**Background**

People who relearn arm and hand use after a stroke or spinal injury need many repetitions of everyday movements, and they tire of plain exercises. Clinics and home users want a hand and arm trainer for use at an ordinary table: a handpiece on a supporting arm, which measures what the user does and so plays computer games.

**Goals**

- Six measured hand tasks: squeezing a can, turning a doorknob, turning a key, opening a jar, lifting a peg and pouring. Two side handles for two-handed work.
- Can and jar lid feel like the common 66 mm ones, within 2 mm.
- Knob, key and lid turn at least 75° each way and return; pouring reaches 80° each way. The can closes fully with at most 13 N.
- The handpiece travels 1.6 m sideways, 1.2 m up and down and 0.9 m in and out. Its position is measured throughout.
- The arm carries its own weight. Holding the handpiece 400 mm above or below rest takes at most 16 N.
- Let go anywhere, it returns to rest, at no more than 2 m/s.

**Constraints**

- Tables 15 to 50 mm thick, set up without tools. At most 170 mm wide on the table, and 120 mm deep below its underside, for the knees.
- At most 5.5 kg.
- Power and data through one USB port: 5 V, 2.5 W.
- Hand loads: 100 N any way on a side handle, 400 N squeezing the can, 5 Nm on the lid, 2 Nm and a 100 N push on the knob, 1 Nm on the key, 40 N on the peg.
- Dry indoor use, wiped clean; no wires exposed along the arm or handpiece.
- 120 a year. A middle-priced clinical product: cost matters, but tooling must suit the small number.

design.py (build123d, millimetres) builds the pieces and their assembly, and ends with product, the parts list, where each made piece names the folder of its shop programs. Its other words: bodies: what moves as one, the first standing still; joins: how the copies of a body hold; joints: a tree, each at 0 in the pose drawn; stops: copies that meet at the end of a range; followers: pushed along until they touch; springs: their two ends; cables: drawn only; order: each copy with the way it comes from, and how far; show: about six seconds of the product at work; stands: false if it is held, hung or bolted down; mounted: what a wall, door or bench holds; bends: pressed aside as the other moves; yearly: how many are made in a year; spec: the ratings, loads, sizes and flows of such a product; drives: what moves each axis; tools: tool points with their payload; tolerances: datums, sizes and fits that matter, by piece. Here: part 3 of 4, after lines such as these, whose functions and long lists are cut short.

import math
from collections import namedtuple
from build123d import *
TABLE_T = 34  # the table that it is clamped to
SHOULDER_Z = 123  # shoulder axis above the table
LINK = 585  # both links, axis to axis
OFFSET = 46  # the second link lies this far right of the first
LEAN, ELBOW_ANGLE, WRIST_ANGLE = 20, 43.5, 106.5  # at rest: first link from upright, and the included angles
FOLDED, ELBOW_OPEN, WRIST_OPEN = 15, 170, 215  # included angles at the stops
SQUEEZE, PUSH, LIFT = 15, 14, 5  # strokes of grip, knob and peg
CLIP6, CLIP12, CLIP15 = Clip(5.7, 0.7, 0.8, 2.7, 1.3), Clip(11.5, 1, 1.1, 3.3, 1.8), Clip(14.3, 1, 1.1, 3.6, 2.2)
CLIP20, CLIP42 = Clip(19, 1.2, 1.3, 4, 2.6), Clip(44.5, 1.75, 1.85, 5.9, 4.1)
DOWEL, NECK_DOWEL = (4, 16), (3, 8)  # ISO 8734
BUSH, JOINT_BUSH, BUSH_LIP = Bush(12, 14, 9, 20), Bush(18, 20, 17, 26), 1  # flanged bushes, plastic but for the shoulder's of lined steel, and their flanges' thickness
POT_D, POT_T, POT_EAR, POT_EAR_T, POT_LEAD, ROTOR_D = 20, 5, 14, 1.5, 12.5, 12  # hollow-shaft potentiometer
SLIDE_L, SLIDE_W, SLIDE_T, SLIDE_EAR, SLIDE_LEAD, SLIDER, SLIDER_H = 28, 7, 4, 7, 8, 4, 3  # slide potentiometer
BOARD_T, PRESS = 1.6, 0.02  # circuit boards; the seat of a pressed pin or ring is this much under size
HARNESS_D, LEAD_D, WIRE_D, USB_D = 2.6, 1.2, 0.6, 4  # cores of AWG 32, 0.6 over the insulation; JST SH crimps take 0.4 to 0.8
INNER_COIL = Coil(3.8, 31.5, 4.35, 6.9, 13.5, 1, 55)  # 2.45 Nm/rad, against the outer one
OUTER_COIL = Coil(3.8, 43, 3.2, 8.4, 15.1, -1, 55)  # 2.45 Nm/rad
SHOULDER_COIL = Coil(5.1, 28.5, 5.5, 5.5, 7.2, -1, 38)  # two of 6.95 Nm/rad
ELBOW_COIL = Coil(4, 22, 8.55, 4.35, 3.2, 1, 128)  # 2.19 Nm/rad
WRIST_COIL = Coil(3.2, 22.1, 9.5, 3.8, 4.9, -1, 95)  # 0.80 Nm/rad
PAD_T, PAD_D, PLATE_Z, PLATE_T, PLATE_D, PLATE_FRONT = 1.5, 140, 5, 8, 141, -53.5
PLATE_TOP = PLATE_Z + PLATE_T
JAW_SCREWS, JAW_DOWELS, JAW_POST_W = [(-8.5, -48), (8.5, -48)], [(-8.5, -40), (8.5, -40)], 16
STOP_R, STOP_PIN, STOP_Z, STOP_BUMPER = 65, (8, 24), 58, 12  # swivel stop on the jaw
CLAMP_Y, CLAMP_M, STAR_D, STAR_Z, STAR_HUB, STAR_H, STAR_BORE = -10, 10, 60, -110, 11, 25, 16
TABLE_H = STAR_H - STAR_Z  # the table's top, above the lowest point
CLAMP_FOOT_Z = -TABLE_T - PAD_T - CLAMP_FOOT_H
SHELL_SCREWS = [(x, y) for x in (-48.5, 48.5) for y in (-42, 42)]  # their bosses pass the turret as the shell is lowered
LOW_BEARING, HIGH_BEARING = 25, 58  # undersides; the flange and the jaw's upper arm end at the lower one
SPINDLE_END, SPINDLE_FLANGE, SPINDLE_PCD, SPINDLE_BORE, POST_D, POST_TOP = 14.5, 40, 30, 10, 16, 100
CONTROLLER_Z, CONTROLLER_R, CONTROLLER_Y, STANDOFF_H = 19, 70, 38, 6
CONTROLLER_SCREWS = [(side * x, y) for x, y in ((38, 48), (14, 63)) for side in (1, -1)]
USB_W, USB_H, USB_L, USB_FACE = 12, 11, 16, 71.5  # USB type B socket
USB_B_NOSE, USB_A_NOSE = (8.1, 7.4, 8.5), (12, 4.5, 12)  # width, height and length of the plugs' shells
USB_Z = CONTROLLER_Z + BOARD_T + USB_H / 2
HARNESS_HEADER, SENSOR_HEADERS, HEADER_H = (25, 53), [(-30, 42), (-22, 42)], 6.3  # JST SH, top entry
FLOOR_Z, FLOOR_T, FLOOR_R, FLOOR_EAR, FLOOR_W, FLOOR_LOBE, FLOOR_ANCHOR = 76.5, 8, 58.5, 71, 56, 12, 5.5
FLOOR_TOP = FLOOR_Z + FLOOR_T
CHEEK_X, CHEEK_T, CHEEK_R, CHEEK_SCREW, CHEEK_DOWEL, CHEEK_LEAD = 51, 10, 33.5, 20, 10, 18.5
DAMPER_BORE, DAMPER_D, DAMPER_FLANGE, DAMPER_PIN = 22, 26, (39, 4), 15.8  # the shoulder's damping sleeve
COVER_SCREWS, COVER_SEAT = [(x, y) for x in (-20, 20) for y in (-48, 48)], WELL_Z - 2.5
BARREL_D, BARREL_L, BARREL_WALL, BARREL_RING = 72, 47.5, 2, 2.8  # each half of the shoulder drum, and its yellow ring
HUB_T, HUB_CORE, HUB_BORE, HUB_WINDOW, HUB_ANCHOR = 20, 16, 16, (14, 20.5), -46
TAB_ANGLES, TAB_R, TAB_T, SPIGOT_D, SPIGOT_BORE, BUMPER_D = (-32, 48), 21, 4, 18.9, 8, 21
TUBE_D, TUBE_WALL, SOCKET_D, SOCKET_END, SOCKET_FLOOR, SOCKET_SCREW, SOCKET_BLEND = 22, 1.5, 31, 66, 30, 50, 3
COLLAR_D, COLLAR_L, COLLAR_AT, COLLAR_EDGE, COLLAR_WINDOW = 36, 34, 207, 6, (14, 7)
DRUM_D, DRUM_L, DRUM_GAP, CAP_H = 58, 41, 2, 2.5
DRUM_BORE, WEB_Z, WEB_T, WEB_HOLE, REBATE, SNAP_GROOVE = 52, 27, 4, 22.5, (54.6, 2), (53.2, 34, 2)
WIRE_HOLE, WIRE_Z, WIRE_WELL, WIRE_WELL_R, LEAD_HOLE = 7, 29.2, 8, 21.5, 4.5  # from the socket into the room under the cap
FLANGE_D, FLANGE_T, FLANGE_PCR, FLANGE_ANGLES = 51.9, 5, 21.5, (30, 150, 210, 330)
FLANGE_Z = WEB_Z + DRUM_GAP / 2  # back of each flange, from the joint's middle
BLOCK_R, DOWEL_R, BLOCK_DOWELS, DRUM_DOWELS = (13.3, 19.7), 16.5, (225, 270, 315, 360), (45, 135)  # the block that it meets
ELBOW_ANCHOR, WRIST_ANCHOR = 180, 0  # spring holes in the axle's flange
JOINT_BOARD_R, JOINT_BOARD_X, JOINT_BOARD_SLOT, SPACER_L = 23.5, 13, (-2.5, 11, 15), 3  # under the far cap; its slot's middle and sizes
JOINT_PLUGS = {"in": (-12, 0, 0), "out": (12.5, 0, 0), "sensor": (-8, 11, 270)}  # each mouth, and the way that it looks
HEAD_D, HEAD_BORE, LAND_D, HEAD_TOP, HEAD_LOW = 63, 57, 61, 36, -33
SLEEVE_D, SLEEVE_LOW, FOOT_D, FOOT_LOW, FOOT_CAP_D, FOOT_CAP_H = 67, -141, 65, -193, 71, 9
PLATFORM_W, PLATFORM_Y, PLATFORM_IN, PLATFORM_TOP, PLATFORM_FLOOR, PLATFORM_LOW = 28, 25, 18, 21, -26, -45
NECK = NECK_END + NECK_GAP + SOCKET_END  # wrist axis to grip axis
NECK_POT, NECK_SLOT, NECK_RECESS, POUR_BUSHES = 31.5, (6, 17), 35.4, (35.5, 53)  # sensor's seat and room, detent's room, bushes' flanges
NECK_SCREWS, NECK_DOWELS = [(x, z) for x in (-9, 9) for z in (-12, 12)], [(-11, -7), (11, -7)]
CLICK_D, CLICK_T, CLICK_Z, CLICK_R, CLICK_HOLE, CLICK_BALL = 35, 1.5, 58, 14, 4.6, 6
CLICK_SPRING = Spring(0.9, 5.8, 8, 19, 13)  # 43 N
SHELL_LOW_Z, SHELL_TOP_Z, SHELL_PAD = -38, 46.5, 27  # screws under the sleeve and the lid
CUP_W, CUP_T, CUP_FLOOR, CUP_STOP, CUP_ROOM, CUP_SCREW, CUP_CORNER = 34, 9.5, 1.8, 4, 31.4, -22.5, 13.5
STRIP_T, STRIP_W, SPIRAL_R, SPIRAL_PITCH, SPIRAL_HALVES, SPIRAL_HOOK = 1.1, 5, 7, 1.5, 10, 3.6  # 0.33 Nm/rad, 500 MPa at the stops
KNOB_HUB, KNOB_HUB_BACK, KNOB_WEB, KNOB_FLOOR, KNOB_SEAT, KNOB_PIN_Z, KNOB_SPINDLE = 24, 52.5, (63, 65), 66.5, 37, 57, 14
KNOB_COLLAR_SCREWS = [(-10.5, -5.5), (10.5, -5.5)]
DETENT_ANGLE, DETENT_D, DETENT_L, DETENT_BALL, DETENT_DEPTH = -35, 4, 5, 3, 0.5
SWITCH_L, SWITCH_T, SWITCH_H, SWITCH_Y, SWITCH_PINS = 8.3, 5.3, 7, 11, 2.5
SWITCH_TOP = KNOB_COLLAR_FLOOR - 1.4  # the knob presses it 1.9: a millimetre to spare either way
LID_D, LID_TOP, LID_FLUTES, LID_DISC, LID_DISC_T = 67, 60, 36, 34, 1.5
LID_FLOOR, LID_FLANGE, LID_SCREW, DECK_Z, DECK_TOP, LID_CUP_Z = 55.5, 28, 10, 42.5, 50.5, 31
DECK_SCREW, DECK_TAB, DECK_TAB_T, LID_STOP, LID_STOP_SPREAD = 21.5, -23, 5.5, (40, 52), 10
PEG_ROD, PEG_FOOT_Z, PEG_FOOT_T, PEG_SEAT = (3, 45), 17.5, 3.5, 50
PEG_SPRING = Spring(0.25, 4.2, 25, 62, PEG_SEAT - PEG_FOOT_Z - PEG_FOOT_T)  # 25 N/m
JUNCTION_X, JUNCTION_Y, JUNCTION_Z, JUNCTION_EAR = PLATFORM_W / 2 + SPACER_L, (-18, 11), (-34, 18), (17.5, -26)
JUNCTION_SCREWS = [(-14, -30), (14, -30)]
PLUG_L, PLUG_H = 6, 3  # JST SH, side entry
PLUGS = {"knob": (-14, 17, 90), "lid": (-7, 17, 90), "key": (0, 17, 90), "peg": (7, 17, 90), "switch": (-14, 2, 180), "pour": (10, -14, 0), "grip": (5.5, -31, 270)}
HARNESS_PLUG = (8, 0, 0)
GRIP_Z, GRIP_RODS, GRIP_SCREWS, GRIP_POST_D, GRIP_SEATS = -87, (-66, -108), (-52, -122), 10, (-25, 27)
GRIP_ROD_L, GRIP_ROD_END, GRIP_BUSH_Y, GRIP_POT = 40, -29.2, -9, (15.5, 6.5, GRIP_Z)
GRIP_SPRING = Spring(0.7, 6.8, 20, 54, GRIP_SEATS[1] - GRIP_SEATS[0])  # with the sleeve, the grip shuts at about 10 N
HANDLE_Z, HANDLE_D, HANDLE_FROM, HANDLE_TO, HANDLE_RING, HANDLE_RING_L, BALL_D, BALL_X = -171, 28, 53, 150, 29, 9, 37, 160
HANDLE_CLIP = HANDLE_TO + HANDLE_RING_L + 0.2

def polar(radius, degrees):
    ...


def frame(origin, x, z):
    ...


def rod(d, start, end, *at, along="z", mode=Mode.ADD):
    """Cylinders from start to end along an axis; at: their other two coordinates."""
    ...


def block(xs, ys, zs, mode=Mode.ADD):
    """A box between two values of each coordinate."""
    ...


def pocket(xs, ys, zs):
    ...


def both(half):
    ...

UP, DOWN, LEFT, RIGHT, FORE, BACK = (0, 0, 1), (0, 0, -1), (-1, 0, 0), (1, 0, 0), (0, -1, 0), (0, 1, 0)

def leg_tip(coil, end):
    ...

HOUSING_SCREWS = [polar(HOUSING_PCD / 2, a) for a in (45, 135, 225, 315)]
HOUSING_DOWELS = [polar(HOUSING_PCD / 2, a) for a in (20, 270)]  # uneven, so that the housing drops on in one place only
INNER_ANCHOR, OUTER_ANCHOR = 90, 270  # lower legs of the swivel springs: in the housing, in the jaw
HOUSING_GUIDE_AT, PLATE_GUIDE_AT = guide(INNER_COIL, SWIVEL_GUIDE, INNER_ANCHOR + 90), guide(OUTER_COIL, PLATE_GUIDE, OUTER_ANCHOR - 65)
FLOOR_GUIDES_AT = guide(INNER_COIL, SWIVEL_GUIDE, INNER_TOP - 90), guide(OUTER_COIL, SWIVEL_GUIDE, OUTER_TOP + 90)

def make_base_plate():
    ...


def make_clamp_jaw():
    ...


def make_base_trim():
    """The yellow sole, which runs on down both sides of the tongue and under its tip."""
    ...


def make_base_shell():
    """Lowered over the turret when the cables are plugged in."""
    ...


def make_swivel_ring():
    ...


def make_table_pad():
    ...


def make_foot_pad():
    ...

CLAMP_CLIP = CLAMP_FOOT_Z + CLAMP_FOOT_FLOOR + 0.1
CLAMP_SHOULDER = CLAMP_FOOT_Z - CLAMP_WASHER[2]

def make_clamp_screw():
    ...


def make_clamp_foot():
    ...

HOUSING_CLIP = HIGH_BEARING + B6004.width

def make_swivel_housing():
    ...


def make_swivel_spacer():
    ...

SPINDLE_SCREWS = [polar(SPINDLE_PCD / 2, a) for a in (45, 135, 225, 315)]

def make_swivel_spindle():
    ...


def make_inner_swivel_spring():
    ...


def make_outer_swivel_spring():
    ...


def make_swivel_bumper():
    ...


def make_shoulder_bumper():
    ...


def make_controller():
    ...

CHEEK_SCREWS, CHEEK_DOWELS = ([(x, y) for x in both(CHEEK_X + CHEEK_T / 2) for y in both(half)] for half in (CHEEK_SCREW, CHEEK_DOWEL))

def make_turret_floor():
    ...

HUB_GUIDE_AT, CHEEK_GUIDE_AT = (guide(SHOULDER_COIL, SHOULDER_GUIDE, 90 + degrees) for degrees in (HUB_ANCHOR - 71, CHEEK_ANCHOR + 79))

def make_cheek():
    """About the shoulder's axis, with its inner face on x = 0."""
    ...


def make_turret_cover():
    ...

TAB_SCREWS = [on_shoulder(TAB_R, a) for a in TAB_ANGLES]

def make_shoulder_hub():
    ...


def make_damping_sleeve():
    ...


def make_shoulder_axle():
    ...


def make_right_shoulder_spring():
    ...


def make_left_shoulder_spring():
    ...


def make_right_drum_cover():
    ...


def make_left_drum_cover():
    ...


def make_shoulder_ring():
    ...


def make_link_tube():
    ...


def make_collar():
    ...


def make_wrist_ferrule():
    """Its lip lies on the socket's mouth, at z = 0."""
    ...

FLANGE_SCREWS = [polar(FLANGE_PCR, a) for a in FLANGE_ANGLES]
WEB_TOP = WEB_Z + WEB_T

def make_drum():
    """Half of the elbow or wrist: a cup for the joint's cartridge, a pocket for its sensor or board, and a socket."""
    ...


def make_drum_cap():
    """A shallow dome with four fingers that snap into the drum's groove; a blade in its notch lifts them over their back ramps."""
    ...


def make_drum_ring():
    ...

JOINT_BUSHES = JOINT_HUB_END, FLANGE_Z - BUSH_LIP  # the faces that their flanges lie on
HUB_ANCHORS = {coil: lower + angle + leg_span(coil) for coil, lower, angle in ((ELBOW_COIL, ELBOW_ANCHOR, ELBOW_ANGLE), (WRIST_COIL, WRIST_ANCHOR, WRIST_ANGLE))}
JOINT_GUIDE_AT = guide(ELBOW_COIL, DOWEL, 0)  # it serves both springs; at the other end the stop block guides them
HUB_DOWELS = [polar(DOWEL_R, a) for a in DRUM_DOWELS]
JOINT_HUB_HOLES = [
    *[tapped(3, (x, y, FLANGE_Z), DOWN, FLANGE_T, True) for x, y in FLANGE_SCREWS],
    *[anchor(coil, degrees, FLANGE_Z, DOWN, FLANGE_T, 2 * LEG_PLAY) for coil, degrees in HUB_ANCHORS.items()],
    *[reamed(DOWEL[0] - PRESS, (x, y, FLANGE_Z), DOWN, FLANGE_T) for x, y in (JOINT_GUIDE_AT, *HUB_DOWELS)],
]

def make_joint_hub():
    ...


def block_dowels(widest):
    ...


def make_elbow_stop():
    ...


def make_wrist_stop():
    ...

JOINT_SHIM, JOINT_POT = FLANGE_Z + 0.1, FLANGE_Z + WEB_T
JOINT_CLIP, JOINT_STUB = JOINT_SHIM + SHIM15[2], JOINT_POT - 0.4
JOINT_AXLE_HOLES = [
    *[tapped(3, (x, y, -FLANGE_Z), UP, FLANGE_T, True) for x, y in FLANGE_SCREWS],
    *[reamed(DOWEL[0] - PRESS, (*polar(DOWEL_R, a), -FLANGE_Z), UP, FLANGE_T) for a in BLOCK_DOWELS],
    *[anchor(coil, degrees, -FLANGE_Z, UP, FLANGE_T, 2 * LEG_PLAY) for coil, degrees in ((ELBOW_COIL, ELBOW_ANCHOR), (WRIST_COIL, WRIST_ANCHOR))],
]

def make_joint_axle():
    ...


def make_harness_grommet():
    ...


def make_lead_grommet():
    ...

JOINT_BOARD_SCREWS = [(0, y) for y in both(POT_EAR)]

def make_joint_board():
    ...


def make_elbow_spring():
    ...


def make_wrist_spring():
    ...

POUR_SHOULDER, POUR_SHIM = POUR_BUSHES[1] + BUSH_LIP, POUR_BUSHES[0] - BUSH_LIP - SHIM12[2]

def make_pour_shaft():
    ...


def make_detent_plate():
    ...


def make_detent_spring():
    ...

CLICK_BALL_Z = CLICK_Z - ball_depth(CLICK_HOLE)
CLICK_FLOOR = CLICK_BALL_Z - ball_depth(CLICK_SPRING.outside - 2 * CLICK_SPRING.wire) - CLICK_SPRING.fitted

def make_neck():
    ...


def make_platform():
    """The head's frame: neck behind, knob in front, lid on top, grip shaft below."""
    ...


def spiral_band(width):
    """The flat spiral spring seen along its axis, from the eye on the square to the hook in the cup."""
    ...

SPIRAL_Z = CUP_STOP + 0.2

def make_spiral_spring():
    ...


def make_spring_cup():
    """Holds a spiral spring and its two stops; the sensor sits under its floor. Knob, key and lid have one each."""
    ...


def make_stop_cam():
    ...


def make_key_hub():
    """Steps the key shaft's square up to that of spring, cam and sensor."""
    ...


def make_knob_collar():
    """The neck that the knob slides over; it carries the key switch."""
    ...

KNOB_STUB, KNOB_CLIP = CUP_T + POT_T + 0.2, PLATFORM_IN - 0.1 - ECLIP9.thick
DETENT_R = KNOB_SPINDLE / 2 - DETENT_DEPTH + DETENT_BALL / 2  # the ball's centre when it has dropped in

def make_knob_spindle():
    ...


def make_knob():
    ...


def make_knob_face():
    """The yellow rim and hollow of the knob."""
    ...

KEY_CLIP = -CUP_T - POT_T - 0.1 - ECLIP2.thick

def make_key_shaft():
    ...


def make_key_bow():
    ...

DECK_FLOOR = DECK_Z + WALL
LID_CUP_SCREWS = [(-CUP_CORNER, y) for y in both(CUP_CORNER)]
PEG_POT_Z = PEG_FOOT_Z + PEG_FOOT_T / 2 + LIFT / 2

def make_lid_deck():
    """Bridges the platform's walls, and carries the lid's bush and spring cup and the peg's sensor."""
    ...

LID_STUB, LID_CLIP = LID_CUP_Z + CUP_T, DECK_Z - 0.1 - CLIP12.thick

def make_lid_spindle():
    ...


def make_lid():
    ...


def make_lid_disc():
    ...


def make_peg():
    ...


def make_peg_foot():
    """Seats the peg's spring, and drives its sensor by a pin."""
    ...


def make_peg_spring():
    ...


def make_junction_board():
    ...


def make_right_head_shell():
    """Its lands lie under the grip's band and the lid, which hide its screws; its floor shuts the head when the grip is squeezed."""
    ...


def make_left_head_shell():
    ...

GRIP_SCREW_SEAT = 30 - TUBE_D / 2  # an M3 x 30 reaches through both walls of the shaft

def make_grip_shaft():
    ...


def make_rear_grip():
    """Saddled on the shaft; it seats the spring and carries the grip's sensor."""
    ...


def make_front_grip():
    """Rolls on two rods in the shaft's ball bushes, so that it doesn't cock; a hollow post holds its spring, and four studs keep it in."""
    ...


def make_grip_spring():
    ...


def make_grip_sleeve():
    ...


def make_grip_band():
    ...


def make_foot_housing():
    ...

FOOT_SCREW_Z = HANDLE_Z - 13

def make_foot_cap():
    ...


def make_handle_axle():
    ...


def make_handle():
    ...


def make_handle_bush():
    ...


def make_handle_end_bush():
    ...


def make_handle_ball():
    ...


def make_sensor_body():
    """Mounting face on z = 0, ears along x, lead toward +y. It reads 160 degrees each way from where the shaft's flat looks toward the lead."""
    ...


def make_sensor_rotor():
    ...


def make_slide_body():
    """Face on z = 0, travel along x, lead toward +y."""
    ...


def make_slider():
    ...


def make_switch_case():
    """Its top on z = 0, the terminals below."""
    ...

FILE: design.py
def make_ball(d):
    with BuildPart() as ball:
        Sphere(d / 2)
    return ball.part


def make_side_plug(ways):
    """JST SH header with its crimp housing; the wires leave along +x at x = 0."""
    with BuildPart() as plug:
        block((-PLUG_L, -1.7), both(ways / 2 + 1), (0, PLUG_H))
        block((-1.7, 0), both(ways / 2 + 0.5), (0.2, PLUG_H - 0.2))
    return plug.part


def make_top_plug(ways):
    """JST SH header with its crimp housing; the wires leave upward."""
    with BuildPart() as plug:
        block(both(ways / 2 + 1), both(PLUG_H / 2), (0, HEADER_H - 2))
        block(both(ways / 2 + 0.5), both(PLUG_H / 2 - 0.2), (HEADER_H - 2, HEADER_H))
    return plug.part


def make_usb_socket():
    """USB type B; its mouth is on y = 0 and looks toward +y."""
    with BuildPart() as socket:
        block(both(USB_W / 2), (-USB_L, 0), both(USB_H / 2))
        pocket(both(USB_B_NOSE[0] / 2), (-9, 0), both(USB_B_NOSE[1] / 2))
    return socket.part


def make_usb_plug(width, height, nose):
    """The nose toward -y, the lead toward +y."""
    with BuildPart() as plug:
        block(both(width / 2 + 2), (0.5, 28.5), both(height / 2 + 1.75))
        fillet(plug.edges(), 1.5)
        block(both(width / 2), (-nose, 1), both(height / 2))
        rod(USB_D + 2.5, 28.5, 36, along="y")
    return plug.part


# ================================================================ frames
FLIP, ACROSS = Rot(180, 0, 0), Plane.YZ.location
BASE = Pos(0, 0, TABLE_H)
CLAMP = BASE * Pos(0, CLAMP_Y, 0)
SHOULDER = BASE * Pos(0, 0, SHOULDER_Z)
LINK1 = SHOULDER * Rot(LEAN, 0, 0)
LINK2 = LINK1 * Pos(OFFSET, 0, LINK) * Rot(180 - ELBOW_ANGLE, 0, 0)
ELBOW = LINK1 * frame((OFFSET / 2, 0, LINK), DOWN, LEFT)  # z toward the drum that holds the hub, x along its socket
WRIST = LINK2 * frame((-OFFSET / 2, 0, LINK), DOWN, RIGHT)
HEAD = WRIST * Rot(0, 0, WRIST_ANGLE) * frame((NECK, 0, -OFFSET / 2), UP, FORE)
POURING, KNOB, LID = HEAD * frame((0, 0, 0), LEFT, BACK), HEAD * frame((0, 0, 0), RIGHT, FORE), HEAD * Rot(0, 0, 90)
CUPS = {"knob": POURING * Pos(0, 0, -CUP_T), "key": KNOB * Pos(0, 0, -CUP_T), "lid": LID * Pos(0, 0, LID_CUP_Z)}
DETENT = KNOB * frame((*polar(DETENT_R, DETENT_ANGLE), KNOB_PIN_Z), UP, (*polar(1, DETENT_ANGLE), 0))
SWITCH, CLICK = KNOB * Pos(0, SWITCH_Y, SWITCH_TOP), POURING * Pos(0, -CLICK_R, CLICK_BALL_Z)
PEG_SENSOR, GRIP_SENSOR = HEAD * frame((DECK_TAB, 0, PEG_POT_Z), UP, RIGHT), HEAD * frame(GRIP_POT, BACK, RIGHT)
JUNCTION, CONTROLLER = HEAD * ACROSS * Pos(0, 0, JUNCTION_X), BASE * Pos(0, 0, CONTROLLER_Z)
HANDLES = HEAD * Pos(0, 0, HANDLE_Z) * ACROSS
USB_B, USB_A = BASE * Pos(0, USB_FACE, USB_Z), BASE * Pos(-150, 260, 4.1) * Rot(0, 0, -90)


def up(z):
    return Pos(0, 0, z)


def point(place, *at):
    return [round(v, 3) for v in (place * Pos(*at or (0, 0, 0))).position]


def heading(place, way=UP):
    return [round(v, 5) for v in ((place * Pos(*way)).position - place.position).normalized()]


# ================================================================ fitting: every copy with its body, place, join and way in
PLACES, BODIES, JOINS, SPRINGS, ORDER, CAPS = {}, {"frame": []}, [], [], [], []


def fit(body, name, *places, **joins):
    """Lists copies of a piece and gives their names. joins: kind of join = the copy that takes them."""
    taken = PLACES.setdefault(name, [])
    names = [f"{name}-{len(taken) + k + 1}" for k in range(len(places))]
    taken += places
    BODIES.setdefault(body, []).extend(names)
    JOINS.extend([copy, other, kind] for copy in names for kind, (other,) in joins.items())
    return names


def put(copies, place=None, way=UP, travel=30):
    """A step of the order: the copies come from that way, as seen in that frame."""
    return {"put": copies} | ({"from": heading(place, way), "travel": travel} if place is not None else {})


def group(name, *steps):
    """Built aside on the bench."""
    ORDER.append({"group": name, "steps": list(steps)})
    return ["@" + name]


def screws(body, name, face, spots, travel=30):
    """Screws at spots (x, y) whose heads bear on the plane z = 0 of a frame."""
    return put(fit(body, name, *[face * Pos(x, y) for x, y in spots]), face, UP, travel)


def bearing(number, inner, outer, place, seat=None):
    """seat: what it is pressed into; without one it slides in, and is located both ways."""
    return fit(outer, f"Outer ring {number}", place, **({"press": seat} if seat else {})) + fit(inner, f"Inner ring {number}", place)


def sensor(fixed, moving, face, shaft, screw="Sensor screw"):
    """A rotary sensor on a face, with its rotor turned to the flat of its shaft."""
    unit = fit(fixed, "Rotary sensor", face) + fit(moving, "Sensor rotor", shaft)
    return put(unit, face, UP, 15), screws(fixed, screw, face * up(POT_EAR_T), [(x, 0) for x in both(POT_EAR)], 15)


def spring(name, place, first, second):
    """first, second: a body, and the end of the spring that it holds."""
    copy = fit(first[0], name, place)
    SPRINGS.append({"copy": copy[0], "from": [first[0], point(place, *first[1])], "to": [second[0], point(place, *second[1])]})
    return copy


def coil(name, sizes, place, lower, upper):
    return spring(name, place, (lower, leg_tip(sizes, -1)), (upper, leg_tip(sizes, 1)))


def dowels(body, seat, face, spots, name="Dowel pin"):
    """Pins that stand on the plane z = 0 of a frame, pressed into a seat."""
    return fit(body, name, *[face * Pos(x, y) for x, y in spots], press=seat)


def fit_base():
    plate_top = BASE * up(PLATE_TOP)
    board = fit("frame", "Controller", CONTROLLER)
    parts = CONTROLLER * up(BOARD_T)
    controller = group(
        "controller", put(board), put(fit("frame", "USB socket", USB_B, solder=board), BASE),
        put(fit("frame", "Harness header", parts * Pos(*HARNESS_HEADER), solder=board), BASE),
        put(fit("frame", "Sensor header", *[parts * Pos(*spot) for spot in SENSOR_HEADERS], solder=board), BASE))
    trim, jaw = fit("frame", "Base trim", BASE), fit("frame", "Clamp jaw", BASE)
    pin = fit("frame", "Swivel stop pin", BASE * Pos(0, -STOP_R, STOP_Z), press=jaw)
    plate = fit("frame", "Base plate", BASE)
    floor = group("plate", put(plate), put(dowels("frame", plate, BASE * up(PLATE_Z), [PLATE_GUIDE_AT], "Plate guide pin"), BASE),
                  put(dowels("frame", plate, BASE * up(PLATE_Z), HOUSING_DOWELS), BASE))
    return [
        put(trim), put(floor, BASE), put(jaw, BASE, FORE, 90), put(dowels("frame", plate, BASE * up(PLATE_Z + 1), JAW_DOWELS), BASE),
        screws("frame", "Jaw screw", BASE * up(LOW_BEARING), JAW_SCREWS, 70),
        put(pin, BASE), put(fit("frame", "Swivel bumper", BASE * Pos(0, -STOP_R), glue=pin), BASE),
        *sensor("frame", "turret", plate_top * Rot(0, 0, 90), plate_top),
        screws("frame", "Standoff", plate_top, CONTROLLER_SCREWS), put(controller, BASE), screws("frame", "Controller screw", parts, CONTROLLER_SCREWS),
    ]


def fit_covers():
    """Steps that close the base, when the turret stands on it and its cables are plugged in."""
    shell = fit("frame", "Base shell", BASE)
    cover = group(
        "base cover", put(shell),
        put(fit("frame", "Insert M4", *[BASE * Pos(x, y, PLATE_TOP) * FLIP for x, y in SHELL_SCREWS], press=shell), BASE, DOWN),  # melted in by its knurl
        put(fit("frame", "Swivel ring", BASE, glue=shell), BASE))
    return [
        put(cover, BASE, UP, 290), screws("frame", "Shell screw", BASE * up(PAD_T) * FLIP, SHELL_SCREWS),
        put(fit("turret", "Turret cover", BASE), BASE, UP, 120), screws("turret", "Turret cover screw", BASE * up(COVER_SEAT), COVER_SCREWS, 40),
    ]


def fit_clamp():
    from_behind = lambda copies, rise: {"put": copies, "path": [[0, 0, rise], [0, 150, 0]]}
    foot = fit("clamp foot", "Clamp foot", CLAMP * up(CLAMP_FOOT_Z))
    return [
        from_behind(fit("frame", "Table pad", BASE, glue=["Base trim-1"]), -5),
        put(fit("clamp screw", "Clamp screw", CLAMP), BASE, DOWN, 70),
        put(fit("clamp screw", "Star knob", CLAMP * up(STAR_Z) * FLIP, glue=["Clamp screw-1"]), BASE, DOWN),  # screwed home on high-strength threadlocker
        from_behind(fit("clamp foot", "Clamp washer", CLAMP * up(CLAMP_SHOULDER)), 12), from_behind(foot, 10),
        from_behind(fit("clamp screw", "Circlip 6", CLAMP * up(CLAMP_CLIP), press=["Clamp screw-1"]), 10),  # it springs into its groove and grips the floor
        from_behind(fit("clamp foot", "Foot pad", CLAMP * up(-TABLE_T - PAD_T), glue=foot), 5),
    ]

def fit_turret():
    """The shoulder between its cheeks, on the floor and spindle, in the swivel's housing."""
    axis, under = LINK1 * ACROSS, BASE * up(FLOOR_Z) * FLIP
    spindle, floor, hub = fit("turret", "Swivel spindle", BASE), fit("turret", "Turret floor", BASE), fit("link 1", "Shoulder hub", LINK1)
    pins = fit("turret", "Swivel guide pin", *[BASE * Pos(x, y, FLOOR_TOP) * FLIP for x, y in FLOOR_GUIDES_AT], press=floor)
    pivot = [put(hub), put(fit("link 1", "Shoulder axle", axis, press=hub), axis, DOWN, 90)]
    for flip in (Pos(), FLIP):
        pin = axis * Pos(*HUB_GUIDE_AT) * flip * up(0.5)
        pivot += [put(fit("link 1", "Shoulder guide pin", pin, press=hub), pin)]
    steps = [
        put(spindle), put(group("floor", put(floor), put(pins, BASE, DOWN)), BASE), screws("turret", "Spindle screw", BASE * up(FLOOR_TOP), SPINDLE_SCREWS),
        put(fit("turret", "Shoulder bumper", BASE, glue=spindle), BASE), put(group("pivot", *pivot), BASE),  # a jig holds it until the cheeks are on
    ]
    for side, flip, turn, hand in (("Right", Pos(), 0, 1), ("Left", FLIP, 180, -1)):
        out, cheek_at = LINK1 * Rot(0, 0, turn) * ACROSS, SHOULDER * Rot(0, 0, turn) * Pos(CHEEK_X, 0, 0)
        cover, cheek = fit("link 1", f"{side} drum cover", LINK1), fit("turret", "Cheek", cheek_at)
        sizes = SHOULDER_COIL._replace(hand=hand * SHOULDER_COIL.hand)
        pin = fit("turret", "Shoulder guide pin", SHOULDER * ACROSS * Pos(*CHEEK_GUIDE_AT) * flip * up(CHEEK_X + CHEEK_T) * FLIP, press=cheek)
        bush = fit("turret", "Shoulder bush", cheek_at * ACROSS * up(BUSH_LIP) * FLIP, press=cheek)  # sold oversize, drawn as it sits
        parts = [put(cheek), put(bush, out, DOWN), put(pin, out, DOWN)]
        steps += [
            put(cover, out, UP, 70), screws("link 1", "Drum cover screw", out * up(HUB_T / 2 + TAB_T), [(hand * y, z) for y, z in TAB_SCREWS], 60),
            put(coil(f"{side} shoulder spring", sizes, axis * Rot(0, 0, 90 + HUB_ANCHOR) * flip * up((HUB_T / 2 + CHEEK_X) / 2), "link 1", "turret"), out, UP, 70),
            put(fit("link 1", "Shoulder ring", out * up(BARREL_L), glue=cover), out),
        ]
        if side == "Left":
            steps += [put(fit("turret", "Damping sleeve", SHOULDER * ACROSS), out, UP, 55)]
            parts += [put(dowels("turret", cheek, SHOULDER * ACROSS * up(-CHEEK_X - CHEEK_T), [(0, DAMPER_PIN)]), out, DOWN)]
        steps += [put(group(f"{side.lower()} cheek", *parts), out)]
    steps += [put(fit("turret", "Lead grommet", SHOULDER * ACROSS * Pos(0, -CHEEK_LEAD, CHEEK_X), press=["Cheek-1"]), BASE, RIGHT)]  # rubber, squeezed in
    steps += sensor("turret", "link 1", SHOULDER * frame((CHEEK_X + CHEEK_T, 0, 0), FORE, RIGHT), axis * up(CHEEK_X + CHEEK_T))
    body = fit("frame", "Swivel housing", BASE)
    housing = group(
        "housing", put(body), put(fit("frame", "Swivel guide pin", BASE * Pos(*HOUSING_GUIDE_AT, PLATE_TOP), press=body), BASE, DOWN),
        put(bearing(6004, "turret", "frame", BASE * up(LOW_BEARING)), BASE, UP, 60), put(fit("turret", "Swivel spacer", BASE, press=spindle), BASE, UP, 50),
        put(bearing(6004, "turret", "frame", BASE * up(HIGH_BEARING)), BASE), put(fit("frame", "Circlip 42", BASE * up(HOUSING_CLIP)), BASE))
    middle = BASE * up((PLATE_TOP + FLOOR_Z + FLOOR_ANCHOR) / 2)
    return group(
        "turret", *steps, put(dowels("turret", floor, BASE * up(FLOOR_Z), CHEEK_DOWELS), BASE, DOWN), screws("turret", "Cheek screw", under, CHEEK_SCREWS),
        put(coil("Inner swivel spring", INNER_COIL, middle * Rot(0, 0, INNER_ANCHOR), "frame", "turret"), BASE, DOWN, 80),
        put(coil("Outer swivel spring", OUTER_COIL, middle * Rot(0, 0, OUTER_ANCHOR), "frame", "turret"), BASE, DOWN, 80),
        put(housing, BASE, DOWN, 70),
        put(fit("turret", "Circlip 20", BASE * up(LOW_BEARING - CLIP20.thick), press=spindle), BASE, DOWN))  # it springs into its groove and grips the floor


def grommet(body, place, seat):
    return fit(body, "Harness grommet", place, press=seat)  # rubber, squeezed in


def fit_joint_board(name, body, web):
    """It joins two lengths of the harness, and takes the joint's own sensor."""
    place = web * up(SPACER_L)
    board, parts = fit(body, "Joint board", place), place * up(BOARD_T)
    plugs = [copy for piece, (x, y, turn) in zip(("Joint plug in", "Joint plug out", "Sensor plug"), JOINT_PLUGS.values())
             for copy in fit(body, piece, parts * Pos(x, y) * Rot(0, 0, turn), solder=board)]
    return [screws(body, "Board spacer", web, JOINT_BOARD_SCREWS), put(group(f"{name} board", put(board), put(plugs, web)), web),
            screws(body, "Joint board screw", parts, JOINT_BOARD_SCREWS)]


def fit_joint(name, place, angle, widest, sizes, anchor_at, near, far):
    """Elbow or wrist: the cartridge is closed at the angle where its spring is slack, clipped, and screwed between two drums."""
    turned_to, proud = place * Rot(0, 0, angle), WEB_T - 0.5  # two dowels at each end reach into the drum's web
    hub, axle, back = fit(near, "Joint hub", place), fit(far, "Joint axle", turned_to), turned_to * up(-FLANGE_Z)
    bushes = [place * up(JOINT_BUSHES[0]) * FLIP, place * up(JOINT_BUSHES[1])]
    core = group(
        f"{name} hub", put(hub), *[put(fit(near, "Joint bush", seat, press=hub), seat) for seat in bushes],  # sold oversize, drawn as they sit
        put(dowels(near, hub, place * up(FLANGE_Z - DOWEL[1]), [JOINT_GUIDE_AT]) + dowels(near, hub, place * up(FLANGE_Z + proud - DOWEL[1]), HUB_DOWELS), place))
    pins = [copy for a in block_dowels(widest) for copy in dowels(far, axle, back * up(-proud * (360 - a in DRUM_DOWELS)), [polar(DOWEL_R, a)])]
    steps = [
        put(axle), put(pins, place, DOWN), put(fit(far, f"{name.title()} stop", back * up(FLANGE_T), press=pins[:1]), place, UP, 65),
        put(grommet(far, back, axle), place, DOWN),
        put(coil(f"{name.title()} spring", sizes, turned_to * Rot(0, 0, anchor_at), far, near), place, UP, 70), put(core, place, UP, 65),
        put(fit(far, "Shim 15", turned_to * up(JOINT_SHIM)), place), put(fit(far, "Circlip 15", turned_to * up(JOINT_CLIP)), place),
    ]
    for body, side in ((near, place), (far, turned_to * FLIP)):
        mouth = side * up(DRUM_GAP / 2)
        drum = fit(body, "Drum", mouth)
        half = [put(drum), put(grommet(body, mouth * frame((SOCKET_FLOOR, 0, WIRE_Z), UP, LEFT), drum), side, RIGHT, 45)]
        half += [put(fit(body, "Drum ring", mouth, glue=drum), side, DOWN)] if body == near else []
        steps += [put(group(f"{name} drum on {body}", *half), side, UP, 45), screws(body, "Flange screw", mouth * up(WEB_TOP), FLANGE_SCREWS)]
        steps += sensor(near, far, place * up(JOINT_POT) * Rot(0, 0, -90), turned_to * up(JOINT_POT)) if body == near else fit_joint_board(name, far, mouth * up(WEB_TOP))
        CAPS.append(put(fit(body, "Drum cap", mouth * up(DRUM_L), snap=drum), side))
    return group(name, *steps)


def fit_neck():
    keyed = POURING * Rot(0, 0, -90)
    neck, shaft = fit("head", "Neck", POURING), fit("wrist", "Pour shaft", keyed)
    bushes = [POURING * up(POUR_BUSHES[0]) * FLIP, POURING * up(POUR_BUSHES[1])]
    click = spring("Detent spring", POURING * Pos(0, -CLICK_R, CLICK_FLOOR), ("head", (0, 0, 0)), ("pour ball", (0, 0, CLICK_SPRING.fitted)))
    return group(
        "neck", put(neck), *[put(fit("head", "Bush", seat, press=neck), seat) for seat in bushes],  # sold oversize, drawn as they sit
        put(dowels("head", neck, POURING * up(PLATFORM_Y - NECK_DOWEL[1] / 2), NECK_DOWELS, "Neck dowel"), POURING, DOWN),
        put(click, POURING), put(fit("pour ball", "Pour ball", CLICK), POURING),
        put(group("pour shaft", put(shaft), put(fit("wrist", "Detent plate", keyed * up(CLICK_Z)), POURING, DOWN, 40)), POURING, UP, 40),
        put(fit("wrist", "Shim 12", POURING * up(POUR_SHIM)), POURING, DOWN), put(fit("wrist", "Circlip 12", POURING * up(POUR_SHIM - CLIP12.thick)), POURING, DOWN),
        *sensor("head", "wrist", HEAD * frame((0, NECK_POT, 0), DOWN, FORE), keyed * up(NECK_POT - POT_T)))


def fit_cup(task, body, face, *hub):
    """face: how the sensor is turned under the cup. hub: the pieces that go in under the spring, each with its level."""
    place, (_, inner, outer) = CUPS[task], spiral_band(STRIP_T)
    level = SPIRAL_Z + STRIP_W / 2
    return group(
        f"{task} cup", put(fit("head", "Spring cup", place)), *[put(fit(body, name, place * up(z)), place) for name, z in hub],
        put(spring("Spiral spring", place, ("head", (outer.X, outer.Y, level)), (body, (inner.X, inner.Y, level))), place),
        *sensor("head", body, place * face, place * face * Rot(0, 0, 180), "Cup sensor screw"))


def slide_sensor(body, place, stroke, way, ears):
    unit = fit("head", "Slide sensor", place) + fit(body, "Sensor slider", place * Pos(-stroke / 2, 0))
    return put(unit, place, way, 30), screws("head", "Slide sensor screw", ears, [(0, y) for y in both(SLIDE_EAR)], 20)


def fit_deck():
    deck, rod_ = fit("head", "Lid deck", HEAD), fit("peg", "Peg rod", HEAD * up(PEG_FOOT_Z))
    steps = [put(deck), put(fit("head", "Bush", HEAD * up(DECK_TOP), press=deck), HEAD)]  # sold oversize, drawn as it sits
    for side in (HEAD * ACROSS, HEAD * Rot(0, 0, 180) * ACROSS):
        steps += [put(fit("head", "Insert M3", side * Pos(0, SHELL_TOP_Z, SHELL_PAD), press=deck), side)]  # melted in by its knurl
    return group(
        "deck", *steps, put(fit("lid", "Lid spindle", LID), HEAD), put(fit("lid", "Circlip 12", LID * up(LID_CLIP)), HEAD, DOWN),
        put(fit_cup("lid", "lid", FLIP), HEAD, DOWN), screws("head", "Lid cup screw", HEAD * up(DECK_FLOOR), LID_CUP_SCREWS),
        put(spring("Peg spring", HEAD * up(PEG_SEAT - PEG_SPRING.fitted), ("peg", (0, 0, 0)), ("lid", (0, 0, PEG_SPRING.fitted))), HEAD, DOWN, 40),
        *slide_sensor("peg", PEG_SENSOR, LIFT, DOWN, PEG_SENSOR * up(-1) * FLIP), put(fit("peg", "Peg foot", HEAD, glue=rod_), HEAD, RIGHT, 50),
        put(group("peg", put(rod_), put(fit("peg", "Peg", HEAD, glue=rod_), HEAD)), HEAD, UP, 45))


def fit_knob():
    """Steps on the platform, from the spindle outward."""
    neck, knob, shaft = fit("head", "Knob collar", KNOB), fit("knob", "Knob", KNOB), fit("key", "Key shaft", KNOB)
    beneath = KNOB * frame((0, -KNOB_HUB / 2, KNOB_PIN_Z), RIGHT, FORE)
    collar = group("collar", put(neck), put(fit("head", "Switch", SWITCH, glue=neck) + fit("switch plunger", "Switch plunger", SWITCH), KNOB))
    return [
        put(fit("knob spindle", "Knob spindle", KNOB), KNOB),
        put(fit("knob spindle", "E-clip 9", KNOB * up(KNOB_CLIP)), HEAD, UP, 40),
        put(shaft, KNOB, UP, 90), put(fit("key", "E-clip 2", KNOB * up(KEY_CLIP)), HEAD),
        put(collar, KNOB, UP, 55), screws("head", "Collar screw", KNOB * up(PLATFORM_Y + 6), KNOB_COLLAR_SCREWS, 40),
        put(group("knob", put(knob), put(fit("knob", "Knob face", KNOB, glue=knob), KNOB),
                  put(fit("knob", "Insert M4", beneath, press=knob), beneath)), KNOB, UP, 35),  # melted in by its knurl
        screws("knob", "Knob screw", beneath, [(0, 0)], 20),
        put(fit("knob", "Detent", DETENT, glue=knob) + fit("detent ball", "Detent ball", DETENT), DETENT, UP, 20),
        put(fit("key", "Key bow", KNOB, glue=shaft), KNOB),
    ]


def fit_junction():
    board, parts = fit("head", "Junction board", JUNCTION), JUNCTION * up(BOARD_T)
    plugs = lambda name, *spots: fit("head", name, *[parts * Pos(y, z) * Rot(0, 0, turn) for y, z, turn in spots], solder=board)
    sensors = [spot for task, spot in PLUGS.items() if task != "switch"]
    junction = group("junction", put(board), put(plugs("Sensor plug", *sensors) + plugs("Switch plug", PLUGS["switch"]) + plugs("Harness plug", HARNESS_PLUG), JUNCTION))
    return [screws("head", "Board spacer", HEAD * ACROSS * up(PLATFORM_W / 2), JUNCTION_SCREWS), put(junction, JUNCTION), screws("head", "Junction screw", parts, JUNCTION_SCREWS)]


def fit_grip(platform):
    """Steps from the grip's shaft to the closed shells."""
    rear = group("rear grip", put(fit("head", "Rear grip", HEAD)), *slide_sensor("grip", GRIP_SENSOR, SQUEEZE, LEFT, GRIP_SENSOR))
    return_spring = spring("Grip spring", POURING * Pos(0, GRIP_Z, GRIP_SEATS[0]), ("grip", (0, 0, 0)), ("head", (0, 0, GRIP_SPRING.fitted)))
    shaft, half = fit("head", "Grip shaft", HEAD, glue=platform), fit("grip", "Front grip", HEAD)
    bushes = fit("head", "Ball bush", *[POURING * Pos(0, z, GRIP_BUSH_Y) for z in GRIP_RODS], glue=shaft)
    rods = fit("grip", "Grip rod", *[POURING * Pos(0, z, GRIP_ROD_END) for z in GRIP_RODS], glue=half)
    steps = [
        put(group("grip shaft", put(shaft), put(bushes, HEAD, BACK)), HEAD, DOWN), put(rear, HEAD, BACK, 45),
        screws("head", "Grip screw", POURING * up(GRIP_SCREW_SEAT), [(0, z) for z in GRIP_SCREWS]),
        put(return_spring, HEAD, FORE, 60), put(group("front grip", put(half), put(rods, HEAD, BACK, 45)), HEAD, FORE, 50),
        screws("grip", "Slide sensor screw", GRIP_SENSOR * up(SLIDER_H + 1.5), [(-SQUEEZE / 2, 0)]),
    ]
    for side, turn in (("Right", 0), ("Left", 180)):
        face = HEAD * Rot(0, 0, turn) * ACROSS * up(LAND_D / 2 - 0.3)
        steps += [put(fit("head", f"{side} head shell", HEAD), face, UP, 40), screws("head", "Low shell screw", face, [(0, SHELL_LOW_Z)]),
                  screws("head", "Top shell screw", face, [(0, SHELL_TOP_Z)])]
    band = fit("head", "Grip band", HEAD * up(PLATFORM_LOW), press=["Right head shell-1"])  # stretched over both shells
    return steps + [put(band, HEAD, DOWN, 160), put(fit("head", "Grip sleeve", HEAD, glue=["Rear grip-1"]), HEAD, DOWN, 150)]


def fit_handles():
    housing = fit("head", "Foot housing", HEAD)
    foot = group("foot", put(housing), put(fit("head", "Grip band", HEAD * up(SLEEVE_LOW), press=housing), HEAD))  # stretched on
    steps = [
        put(foot, HEAD, DOWN, 60), put(fit("head", "Handle axle", HANDLES), HANDLES, UP, 220),
        put(fit("head", "Foot cap", HEAD), HEAD, DOWN), screws("head", "Foot screw", HEAD * up(FOOT_SCREW_Z) * FLIP, [(0, 0)], 45),
    ]
    for body, side in (("right handle", HANDLES), ("left handle", HANDLES * FLIP)):
        handle = fit(body, "Handle", side)
        inner, outer = fit(body, "Handle bush", side * up(HANDLE_FROM), press=handle), fit(body, "Handle end bush", side * up(HANDLE_TO) * FLIP, press=handle)
        steps += [
            put(group(body, put(handle), put(inner, side, DOWN), put(outer, side)), side, UP, 125),
            put(fit("head", "Circlip 12", side * up(HANDLE_CLIP)), side), put(fit(body, "Handle ball", side * up(BALL_X), press=outer), side),  # stretched on
        ]
    return steps


def fit_handpiece():
    platform, lid = fit("head", "Platform", HEAD), fit("lid", "Lid", LID)
    steps = [
        put(platform), put(fit("head", "Knob bush", KNOB * up(PLATFORM_IN), press=platform), KNOB),  # sold oversize, drawn as it sits
        put(fit_neck(), POURING), screws("head", "Neck screw", KNOB * up(-PLATFORM_IN), NECK_SCREWS, 70),
    ]
    cam = "Stop cam", CUP_FLOOR + 0.1
    for task, body, hub, wall in (("key", "key", [("Key hub", 0), cam], POURING), ("knob", "knob spindle", [cam], KNOB)):
        steps += [put(fit_cup(task, body, Rot(0, 180, 0), *hub), HEAD, UP, 55), screws("head", "Cup screw", wall * up(PLATFORM_Y), [(0, CUP_SCREW)])]
    return group(
        "handpiece", *steps, *fit_knob(), put(fit_deck(), HEAD), screws("head", "Deck screw", HEAD * up(DECK_FLOOR), [(0, y) for y in both(DECK_SCREW)], 40),
        *fit_junction(), *fit_grip(platform), *fit_handles(), put(lid, HEAD, UP, 45),
        screws("lid", "Lid screw", LID * up(LID_TOP - LID_DISC_T), [(x, 0) for x in both(LID_SCREW)]),
        put(fit("lid", "Lid disc", LID * up(LID_TOP - LID_DISC_T), glue=lid), HEAD))  # on tape that peels off for the lid's screws


def socket_screw(body, side):
    """The set screw that locks a tube or shaft in a drum's socket."""
    return screws(body, "Socket screw", side * up(OFFSET / 2 + SOCKET_D / 2 - 0.2), [(SOCKET_SCREW, 0)])


def fit_product():
    base, turret, covers = fit_base(), fit_turret(), fit_covers()
    elbow = fit_joint("elbow", ELBOW, ELBOW_ANGLE, ELBOW_OPEN, ELBOW_COIL, ELBOW_ANCHOR, "link 1", "link 2")
    wrist = fit_joint("wrist", WRIST, WRIST_ANGLE, WRIST_OPEN, WRIST_COIL, WRIST_ANCHOR, "link 2", "wrist")
    mouth = WRIST * Pos(SOCKET_END, 0, OFFSET / 2) * ACROSS
    wrist = group("wrist with ferrule", put(wrist), put(fit("link 2", "Wrist ferrule", mouth, glue=["Drum-3"]), mouth))
    handpiece = fit_handpiece()
    first, second = fit("link 1", "Link tube", LINK1 * up(SOCKET_FLOOR)), fit("link 2", "Link tube", LINK2 * Rot(0, 0, 180) * up(SOCKET_FLOOR))
    JOINS.extend([*pair, "glue"] for pair in ((*first, "Shoulder hub-1"), (*first, "Drum-1"), (*second, "Drum-2"), (*second, "Drum-3"), ("Pour shaft-1", "Drum-4")))
    ORDER.extend([
        *base, put(turret, BASE, UP, 90), screws("frame", "Housing screw", BASE * up(PLATE_Z) * FLIP, HOUSING_SCREWS), *covers, *fit_clamp(),
        put(first, LINK1, UP, 40), screws("link 1", "Shoulder set screw", LINK1 * Rot(0, 0, 180) * ACROSS * up(SOCKET_D / 2 - 1), [(0, SOCKET_SCREW)]),
        put(fit("link 1", "Collar", LINK1 * up(COLLAR_AT), press=first), LINK1, UP, 380),  # stretched on
        put(elbow, LINK1, UP, 40), socket_screw("link 1", ELBOW),
        put(second, LINK2, UP, 40), socket_screw("link 2", ELBOW * Rot(0, 0, ELBOW_ANGLE) * FLIP), put(wrist, LINK2, UP, 40), socket_screw("link 2", WRIST),
        put(handpiece, KNOB, UP, 40), socket_screw("wrist", WRIST * Rot(0, 0, WRIST_ANGLE) * FLIP), *CAPS,
        put(fit("frame", "USB B plug", USB_B, press=["USB socket-1"]), BASE, BACK),  # plugged in, and held by the socket's springs
        put(fit("frame", "USB A plug", USB_A), BASE),
    ])


fit_product()


# ================================================================ wiring
def run(body, place, *marks):
    """Points of a cable on one body, each as a place and a direction in that frame."""
    return [[body, point(place, *at), heading(place, way)] for at, way in marks]


SOCKET_LEVEL, WIRE_LEVEL, PLUG_LEVEL = OFFSET / 2, WIRE_Z + DRUM_GAP / 2, JOINT_POT + SPACER_L + BOARD_T + PLUG_H / 2 + 0.1
BEND_R, IN_BORE = 3 * HARNESS_D, (0.65, -1.35)  # the harness and a lead lie side by side in a hollow shaft


def into_joint(place, angle, near, far):
    """A length of the harness ends: from the socket into the room under the cap, through the axle, and into the joint's board."""
    (x, y, _), aside, arch = JOINT_PLUGS["in"], IN_BORE[0], JOINT_POT + POT_T + 4.4
    return (run(near, place, ((SOCKET_END, 0, SOCKET_LEVEL), LEFT), ((SOCKET_FLOOR + 1, 0, WIRE_LEVEL), LEFT), ((DRUM_BORE / 2, 0, WIRE_LEVEL), LEFT),
                ((BEND_R, aside, arch), LEFT), ((0, aside, arch - BEND_R), DOWN), ((0, aside, FLANGE_Z - 6), DOWN))
            + run(far, place * Rot(0, 0, angle) * FLIP, ((0, -aside, FLANGE_Z - 6), UP), ((0, -aside, FLANGE_Z + 1), UP), ((x + 2, y, PLUG_LEVEL), LEFT), ((x, y, PLUG_LEVEL), LEFT)))


def out_of_joint(place, angle, far):
    """The next length begins: from the joint's board into the other socket."""
    x, y, _ = JOINT_PLUGS["out"]
    return run(far, place * Rot(0, 0, angle) * FLIP, ((x, y, PLUG_LEVEL), RIGHT), ((DRUM_BORE / 2, 0, WIRE_LEVEL), RIGHT), ((SOCKET_FLOOR + 1, 0, WIRE_LEVEL), RIGHT),
               ((SOCKET_END - 6, 0, SOCKET_LEVEL), RIGHT))


def joint_lead(place, angle, near, far):
    """From the joint's sensor through the axle to its board."""
    (x, y, _), aside, top = JOINT_PLUGS["sensor"], IN_BORE[1], JOINT_POT + POT_T
    return (run(near, place, ((POT_LEAD, 0, JOINT_POT + POT_T / 2), RIGHT), ((16.2, -4.5, top - 2), FORE), ((11, -9, top + 1), (-1, 0, 0.4)), ((2.5, -5, top + 3.6), (-0.7, 1, 0)),
                ((0, aside, top - 0.5), DOWN), ((0, aside, FLANGE_Z - 6), DOWN))
            + run(far, place * Rot(0, 0, angle) * FLIP, ((0, -aside, FLANGE_Z - 6), UP), ((0, -aside, FLANGE_Z + 3), UP), ((-3.5, 4, PLUG_LEVEL), (-1, 0.6, 0.2)), ((x, y, PLUG_LEVEL), BACK)))


def plug_end(y, z, turn, lead_in=4):
    way = (*polar(-1, turn), 0)
    return run("head", JUNCTION * up(BOARD_T + PLUG_H / 2 + 0.1), *[((y - way[0] * s, z - way[1] * s, 0), way) for s in ((lead_in, 0) if lead_in else (0,))])


HEADER_TOP, SLOT_Z = CONTROLLER_Z + BOARD_T + HEADER_H, PLATE_Z + 2
ELBOW_JOINT, WRIST_JOINT = (ELBOW, ELBOW_ANGLE, "link 1", "link 2"), (WRIST, WRIST_ANGLE, "link 2", "wrist")
HARNESS = [  # three lengths, each with a plug at both ends
    [*run("frame", BASE, ((*HARNESS_HEADER, HEADER_TOP), UP), ((42, 31, 50), (1, -1.5, 0)), ((53, 0, 26), DOWN), ((53, 0, 17), DOWN), ((43, 0, SLOT_Z), LEFT),
          ((9.5, 0.6, SLOT_Z), LEFT), ((0, 0.6, 16.5), UP)),
     *run("turret", BASE, ((0, 0.6, 60), UP), ((-1, 0.6, 94.5), UP), ((8.5, 0.6, 104), RIGHT)),
     *run("turret", SHOULDER, ((19, 10, -14.5), (0.25, 1, 0.7)), ((21, 17, 1), UP)),
     *run("link 1", LINK1, ((19.5, 9, 13.5), (-0.1, -1, 0.4)), ((9.5, 0, 16.8), LEFT), ((0, 0, 26.3), UP), ((0, 0, SOCKET_END), UP)), *into_joint(*ELBOW_JOINT)],
    out_of_joint(ELBOW, ELBOW_ANGLE, "link 2") + into_joint(*WRIST_JOINT),
    [*out_of_joint(WRIST, WRIST_ANGLE, "wrist"), *run("wrist", HEAD, ((0, NECK_POT, 0), FORE)),
     *run("head", HEAD, ((0, 27.2, 0), FORE), ((10, 17.6, 0), RIGHT)), *plug_end(*HARNESS_PLUG, 0)],
]
LEAD_Z = POT_T / 2
LEADS = [
    run("frame", BASE, ((-POT_LEAD, 0, PLATE_TOP + LEAD_Z), LEFT), ((-16.3, 0, 11.7), DOWN), ((-20.1, 0, 7.9), LEFT), ((-38, 0, 7.9), LEFT), ((-46, 0, 15), (-0.4, 0.3, 1)),
        ((-47, 28, 42), (1, 2, 0)), ((*SENSOR_HEADERS[0], HEADER_TOP), DOWN)),
    run("turret", SHOULDER, ((CHEEK_X + CHEEK_T + LEAD_Z, 0, -POT_LEAD), DOWN), ((CHEEK_X + CHEEK_T - 1, 0, -CHEEK_LEAD), LEFT), ((CHEEK_X - 1, 0, -CHEEK_LEAD), LEFT), ((12, -1.6, -CHEEK_LEAD), LEFT))
    + run("turret", BASE, ((0, -1.6, POST_TOP - 3), DOWN), ((0, -1.6, 60), DOWN))
    + run("frame", BASE, ((0, -1.6, 14), DOWN), ((-6, -1.6, 7.9), LEFT), ((-36, -1.6, 7.9), LEFT), ((-44.5, -1.6, 14), (-0.6, 0.2, 1)), ((-42, 33, 37), (1, 1, 0)),
          ((*SENSOR_HEADERS[1], HEADER_TOP), DOWN)),
    joint_lead(*ELBOW_JOINT), joint_lead(*WRIST_JOINT),
    run("head", HEAD, ((POT_LEAD - 0.6, NECK_POT - LEAD_Z, 0), RIGHT), ((15.7, 25, 0), FORE), ((17, 20, -7), DOWN)) + plug_end(*PLUGS["pour"], 0),
    run("head", HEAD, ((0, -CUP_T - LEAD_Z, POT_LEAD), UP), ((8, -13, 22), RIGHT), ((15, -14, 22), RIGHT)) + plug_end(*PLUGS["knob"], 0),
    run("head", HEAD, ((0, CUP_T + LEAD_Z, POT_LEAD), UP), ((7, 9, 21), (1, -0.8, 0)), ((15.5, 2, 21.3), (1, -0.7, 0))) + plug_end(*PLUGS["key"], 0),
    run("head", HEAD, ((POT_LEAD, 0, LID_CUP_Z - LEAD_Z), RIGHT), ((17, -5, 26), (0.4, -1, -1))) + plug_end(*PLUGS["lid"], 0),
    run("head", HEAD, ((DECK_TAB - SLIDE_T / 2, SLIDE_W / 2, PEG_POT_Z - SLIDE_LEAD), BACK), ((-19.5, 13, 17), (1, 0.3, 1)), ((-8, 13, 23.5), RIGHT),
        ((13, 9, 23.5), (1, -0.3, 0))) + plug_end(*PLUGS["peg"], 0),
    run("head", HEAD, ((GRIP_POT[0] - SLIDE_T / 2, GRIP_POT[1] + SLIDE_LEAD, GRIP_POT[2] + SLIDE_W / 2), UP), ((15, 13, -75), UP), ((16.5, 12, PLATFORM_LOW - 2), UP)) + plug_end(*PLUGS["grip"], 2),
]
SWITCH_WIRES = [  # from the common and the normally open terminal
    run("head", HEAD, ((k * SWITCH_PINS, SWITCH_H + 2.5 - SWITCH_TOP, SWITCH_Y + 0.6), UP), ((1.3 * k, -27, 18), UP), ((7, -26.2, 23.5 - 1.3 * k), (1, 0.2, 0)),
        ((18.5, -20.5 + 1.3 * k, 15), DOWN), ((19, -20.3 + 1.3 * k, 7.5), DOWN)) + plug_end(PLUGS["switch"][0], PLUGS["switch"][1] + 1.3 * (k - 0.5), PLUGS["switch"][2], 0)
    for k in (0, 1)
]
USB_LEAD = run("frame", USB_B, ((0, 36, 0), BACK)) + run("frame", BASE, ((-25, 200, USB_D / 2), (-0.4, 1, 0))) + run("frame", USB_A, ((0, 36, 0), FORE))


def copies(name, piece):
    return [place * piece for place in PLACES[name]]


STANDARD = {
    "Jaw screw": "ISO4762 M6x20", "Housing screw": "ISO10642 M5x16", "Cheek screw": "ISO10642 M5x20", "Shell screw": "ISO10642 M4x20",
    "Turret cover screw": "ISO7380 M4x30", "Spindle screw": "ISO10642 M4x12", "Controller screw": "ISO7045 M3x6", "Sensor screw": "ISO7045 M2x5",
    "Drum cover screw": "ISO7380 M3x10", "Flange screw": "ISO7380 M3x8", "Shoulder set screw": "ISO4026 M5x10", "Socket screw": "ISO4026 M5x6",
    "Neck screw": "ISO7380 M3x16", "Deck screw": "ISO4762 M3x30", "Collar screw": "ISO4762 M2.5x12", "Junction screw": "ISO7045 M2.5x10",
    "Low shell screw": "ISO10642 M3x20", "Top shell screw": "ISO10642 M3x8", "Lid screw": "ISO10642 M3x6", "Grip screw": "ISO7380 M3x30",
    "Foot screw": "ISO4762 M4x20", "Cup screw": "TAPPING 2.9x16", "Lid cup screw": "TAPPING 2.9x16", "Cup sensor screw": "TAPPING 1.7x5",
    "Slide sensor screw": "TAPPING 2.2x6", "Knob screw": "ISO4026 M4x8", "Insert M4": "INSERT M4x6", "Insert M3": "INSERT M3x4",
    "Clamp washer": "ISO7089 M6", "Peg rod": "ISO2338 3x45", "E-clip 2": "DIN6799 2.3", "Inner ring 6004": "BEARING 6004",
    "Outer ring 6004": "BEARING 6004", "E-clip 9": "DIN6799 9",
    "Joint board screw": "ISO7045 M2x8", "Pour ball": "BALL 6",
}

if __name__ == "__main__":
    assembly = Compound(children=[
        *copies("Base plate", make_base_plate()),  # Base plate
        *copies("Clamp jaw", make_clamp_jaw()),  # Clamp jaw
        *copies("Base trim", make_base_trim()),  # Base trim
        *copies("Base shell", make_base_shell()),  # Base shell
        *copies("Swivel ring", make_swivel_ring()),  # Swivel ring
        *copies("Table pad", make_table_pad()),  # Table pad
        *copies("Foot pad", make_foot_pad()),  # Foot pad
        *copies("Clamp screw", make_clamp_screw()),  # Clamp screw
        *copies("Clamp foot", make_clamp_foot()),  # Clamp foot
        *copies("Swivel housing", make_swivel_housing()),  # Swivel housing
        *copies("Swivel spacer", make_swivel_spacer()),  # Swivel spacer
        *copies("Swivel spindle", make_swivel_spindle()),  # Swivel spindle
        *copies("Inner swivel spring", make_inner_swivel_spring()),  # Inner swivel spring
        *copies("Outer swivel spring", make_outer_swivel_spring()),  # Outer swivel spring
        *copies("Swivel bumper", make_swivel_bumper()),  # Swivel bumper
        *copies("Shoulder bumper", make_shoulder_bumper()),  # Shoulder bumper
        *copies("Controller", make_controller()),  # Controller
        *copies("Turret floor", make_turret_floor()),  # Turret floor
        *copies("Cheek", make_cheek()),  # Cheek
        *copies("Turret cover", make_turret_cover()),  # Turret cover
        *copies("Shoulder hub", make_shoulder_hub()),  # Shoulder hub
        *copies("Shoulder axle", make_shoulder_axle()),  # Shoulder axle
        *copies("Damping sleeve", make_damping_sleeve()),  # Damping sleeve

        *copies("Right shoulder spring", make_right_shoulder_spring()),  # Right shoulder spring
        *copies("Left shoulder spring", make_left_shoulder_spring()),  # Left shoulder spring
        *copies("Right drum cover", make_right_drum_cover()),  # Right drum cover
        *copies("Left drum cover", make_left_drum_cover()),  # Left drum cover
        *copies("Shoulder ring", make_shoulder_ring()),  # Shoulder ring
        *copies("Link tube", make_link_tube()),  # Link tube
        *copies("Collar", make_collar()),  # Collar
        *copies("Wrist ferrule", make_wrist_ferrule()),  # Wrist ferrule
        *copies("Drum", make_drum()),  # Drum
        *copies("Drum cap", make_drum_cap()),  # Drum cap
        *copies("Drum ring", make_drum_ring()),  # Drum ring
        *copies("Joint hub", make_joint_hub()),  # Joint hub
        *copies("Joint axle", make_joint_axle()),  # Joint axle
        *copies("Elbow stop", make_elbow_stop()),  # Elbow stop
        *copies("Wrist stop", make_wrist_stop()),  # Wrist stop
        *copies("Harness grommet", make_harness_grommet()),  # Harness grommet
        *copies("Lead grommet", make_lead_grommet()),  # Lead grommet
        *copies("Joint board", make_joint_board()),  # Joint board
        *copies("Elbow spring", make_elbow_spring()),  # Elbow spring
        *copies("Wrist spring", make_wrist_spring()),  # Wrist spring
        *copies("Pour shaft", make_pour_shaft()),  # Pour shaft
        *copies("Neck", make_neck()),  # Neck
        *copies("Detent plate", make_detent_plate()),  # Detent plate
        *copies("Detent spring", make_detent_spring()),  # Detent spring
        *copies("Platform", make_platform()),  # Platform
        *copies("Spiral spring", make_spiral_spring()),  # Spiral spring
        *copies("Spring cup", make_spring_cup()),  # Spring cup
        *copies("Stop cam", make_stop_cam()),  # Stop cam
        *copies("Key hub", make_key_hub()),  # Key hub
        *copies("Knob collar", make_knob_collar()),  # Knob collar
        *copies("Knob spindle", make_knob_spindle()),  # Knob spindle
        *copies("Knob", make_knob()),  # Knob
        *copies("Knob face", make_knob_face()),  # Knob face
        *copies("Key shaft", make_key_shaft()),  # Key shaft
        *copies("Key bow", make_key_bow()),  # Key bow
        *copies("Lid deck", make_lid_deck()),  # Lid deck
        *copies("Lid spindle", make_lid_spindle()),  # Lid spindle
        *copies("Lid", make_lid()),  # Lid
        *copies("Lid disc", make_lid_disc()),  # Lid disc
        *copies("Peg", make_peg()),  # Peg
        *copies("Peg foot", make_peg_foot()),  # Peg foot
        *copies("Peg spring", make_peg_spring()),  # Peg spring
        *copies("Junction board", make_junction_board()),  # Junction board
        *copies("Right head shell", make_right_head_shell()),  # Right head shell
        *copies("Left head shell", make_left_head_shell()),  # Left head shell
        *copies("Grip shaft", make_grip_shaft()),  # Grip shaft
        *copies("Rear grip", make_rear_grip()),  # Rear grip
        *copies("Front grip", make_front_grip()),  # Front grip
        *copies("Grip spring", make_grip_spring()),  # Grip spring
        *copies("Grip sleeve", make_grip_sleeve()),  # Grip sleeve
        *copies("Grip band", make_grip_band()),  # Grip band
        *copies("Foot housing", make_foot_housing()),  # Foot housing
        *copies("Foot cap", make_foot_cap()),  # Foot cap
        *copies("Handle axle", make_handle_axle()),  # Handle axle
        *copies("Handle", make_handle()),  # Handle
        *copies("Handle bush", make_handle_bush()),  # Handle bush
        *copies("Handle end bush", make_handle_end_bush()),  # Handle end bush
        *copies("Handle ball", make_handle_ball()),  # Handle ball
        *copies("Rotary sensor", make_sensor_body()),  # Rotary sensor
        *copies("Sensor rotor", make_sensor_rotor()),  # Sensor rotor
        *copies("Slide sensor", make_slide_body()),  # Slide sensor
        *copies("Sensor slider", make_slider()),  # Sensor slider
        *copies("Switch", make_switch_case()),  # Switch
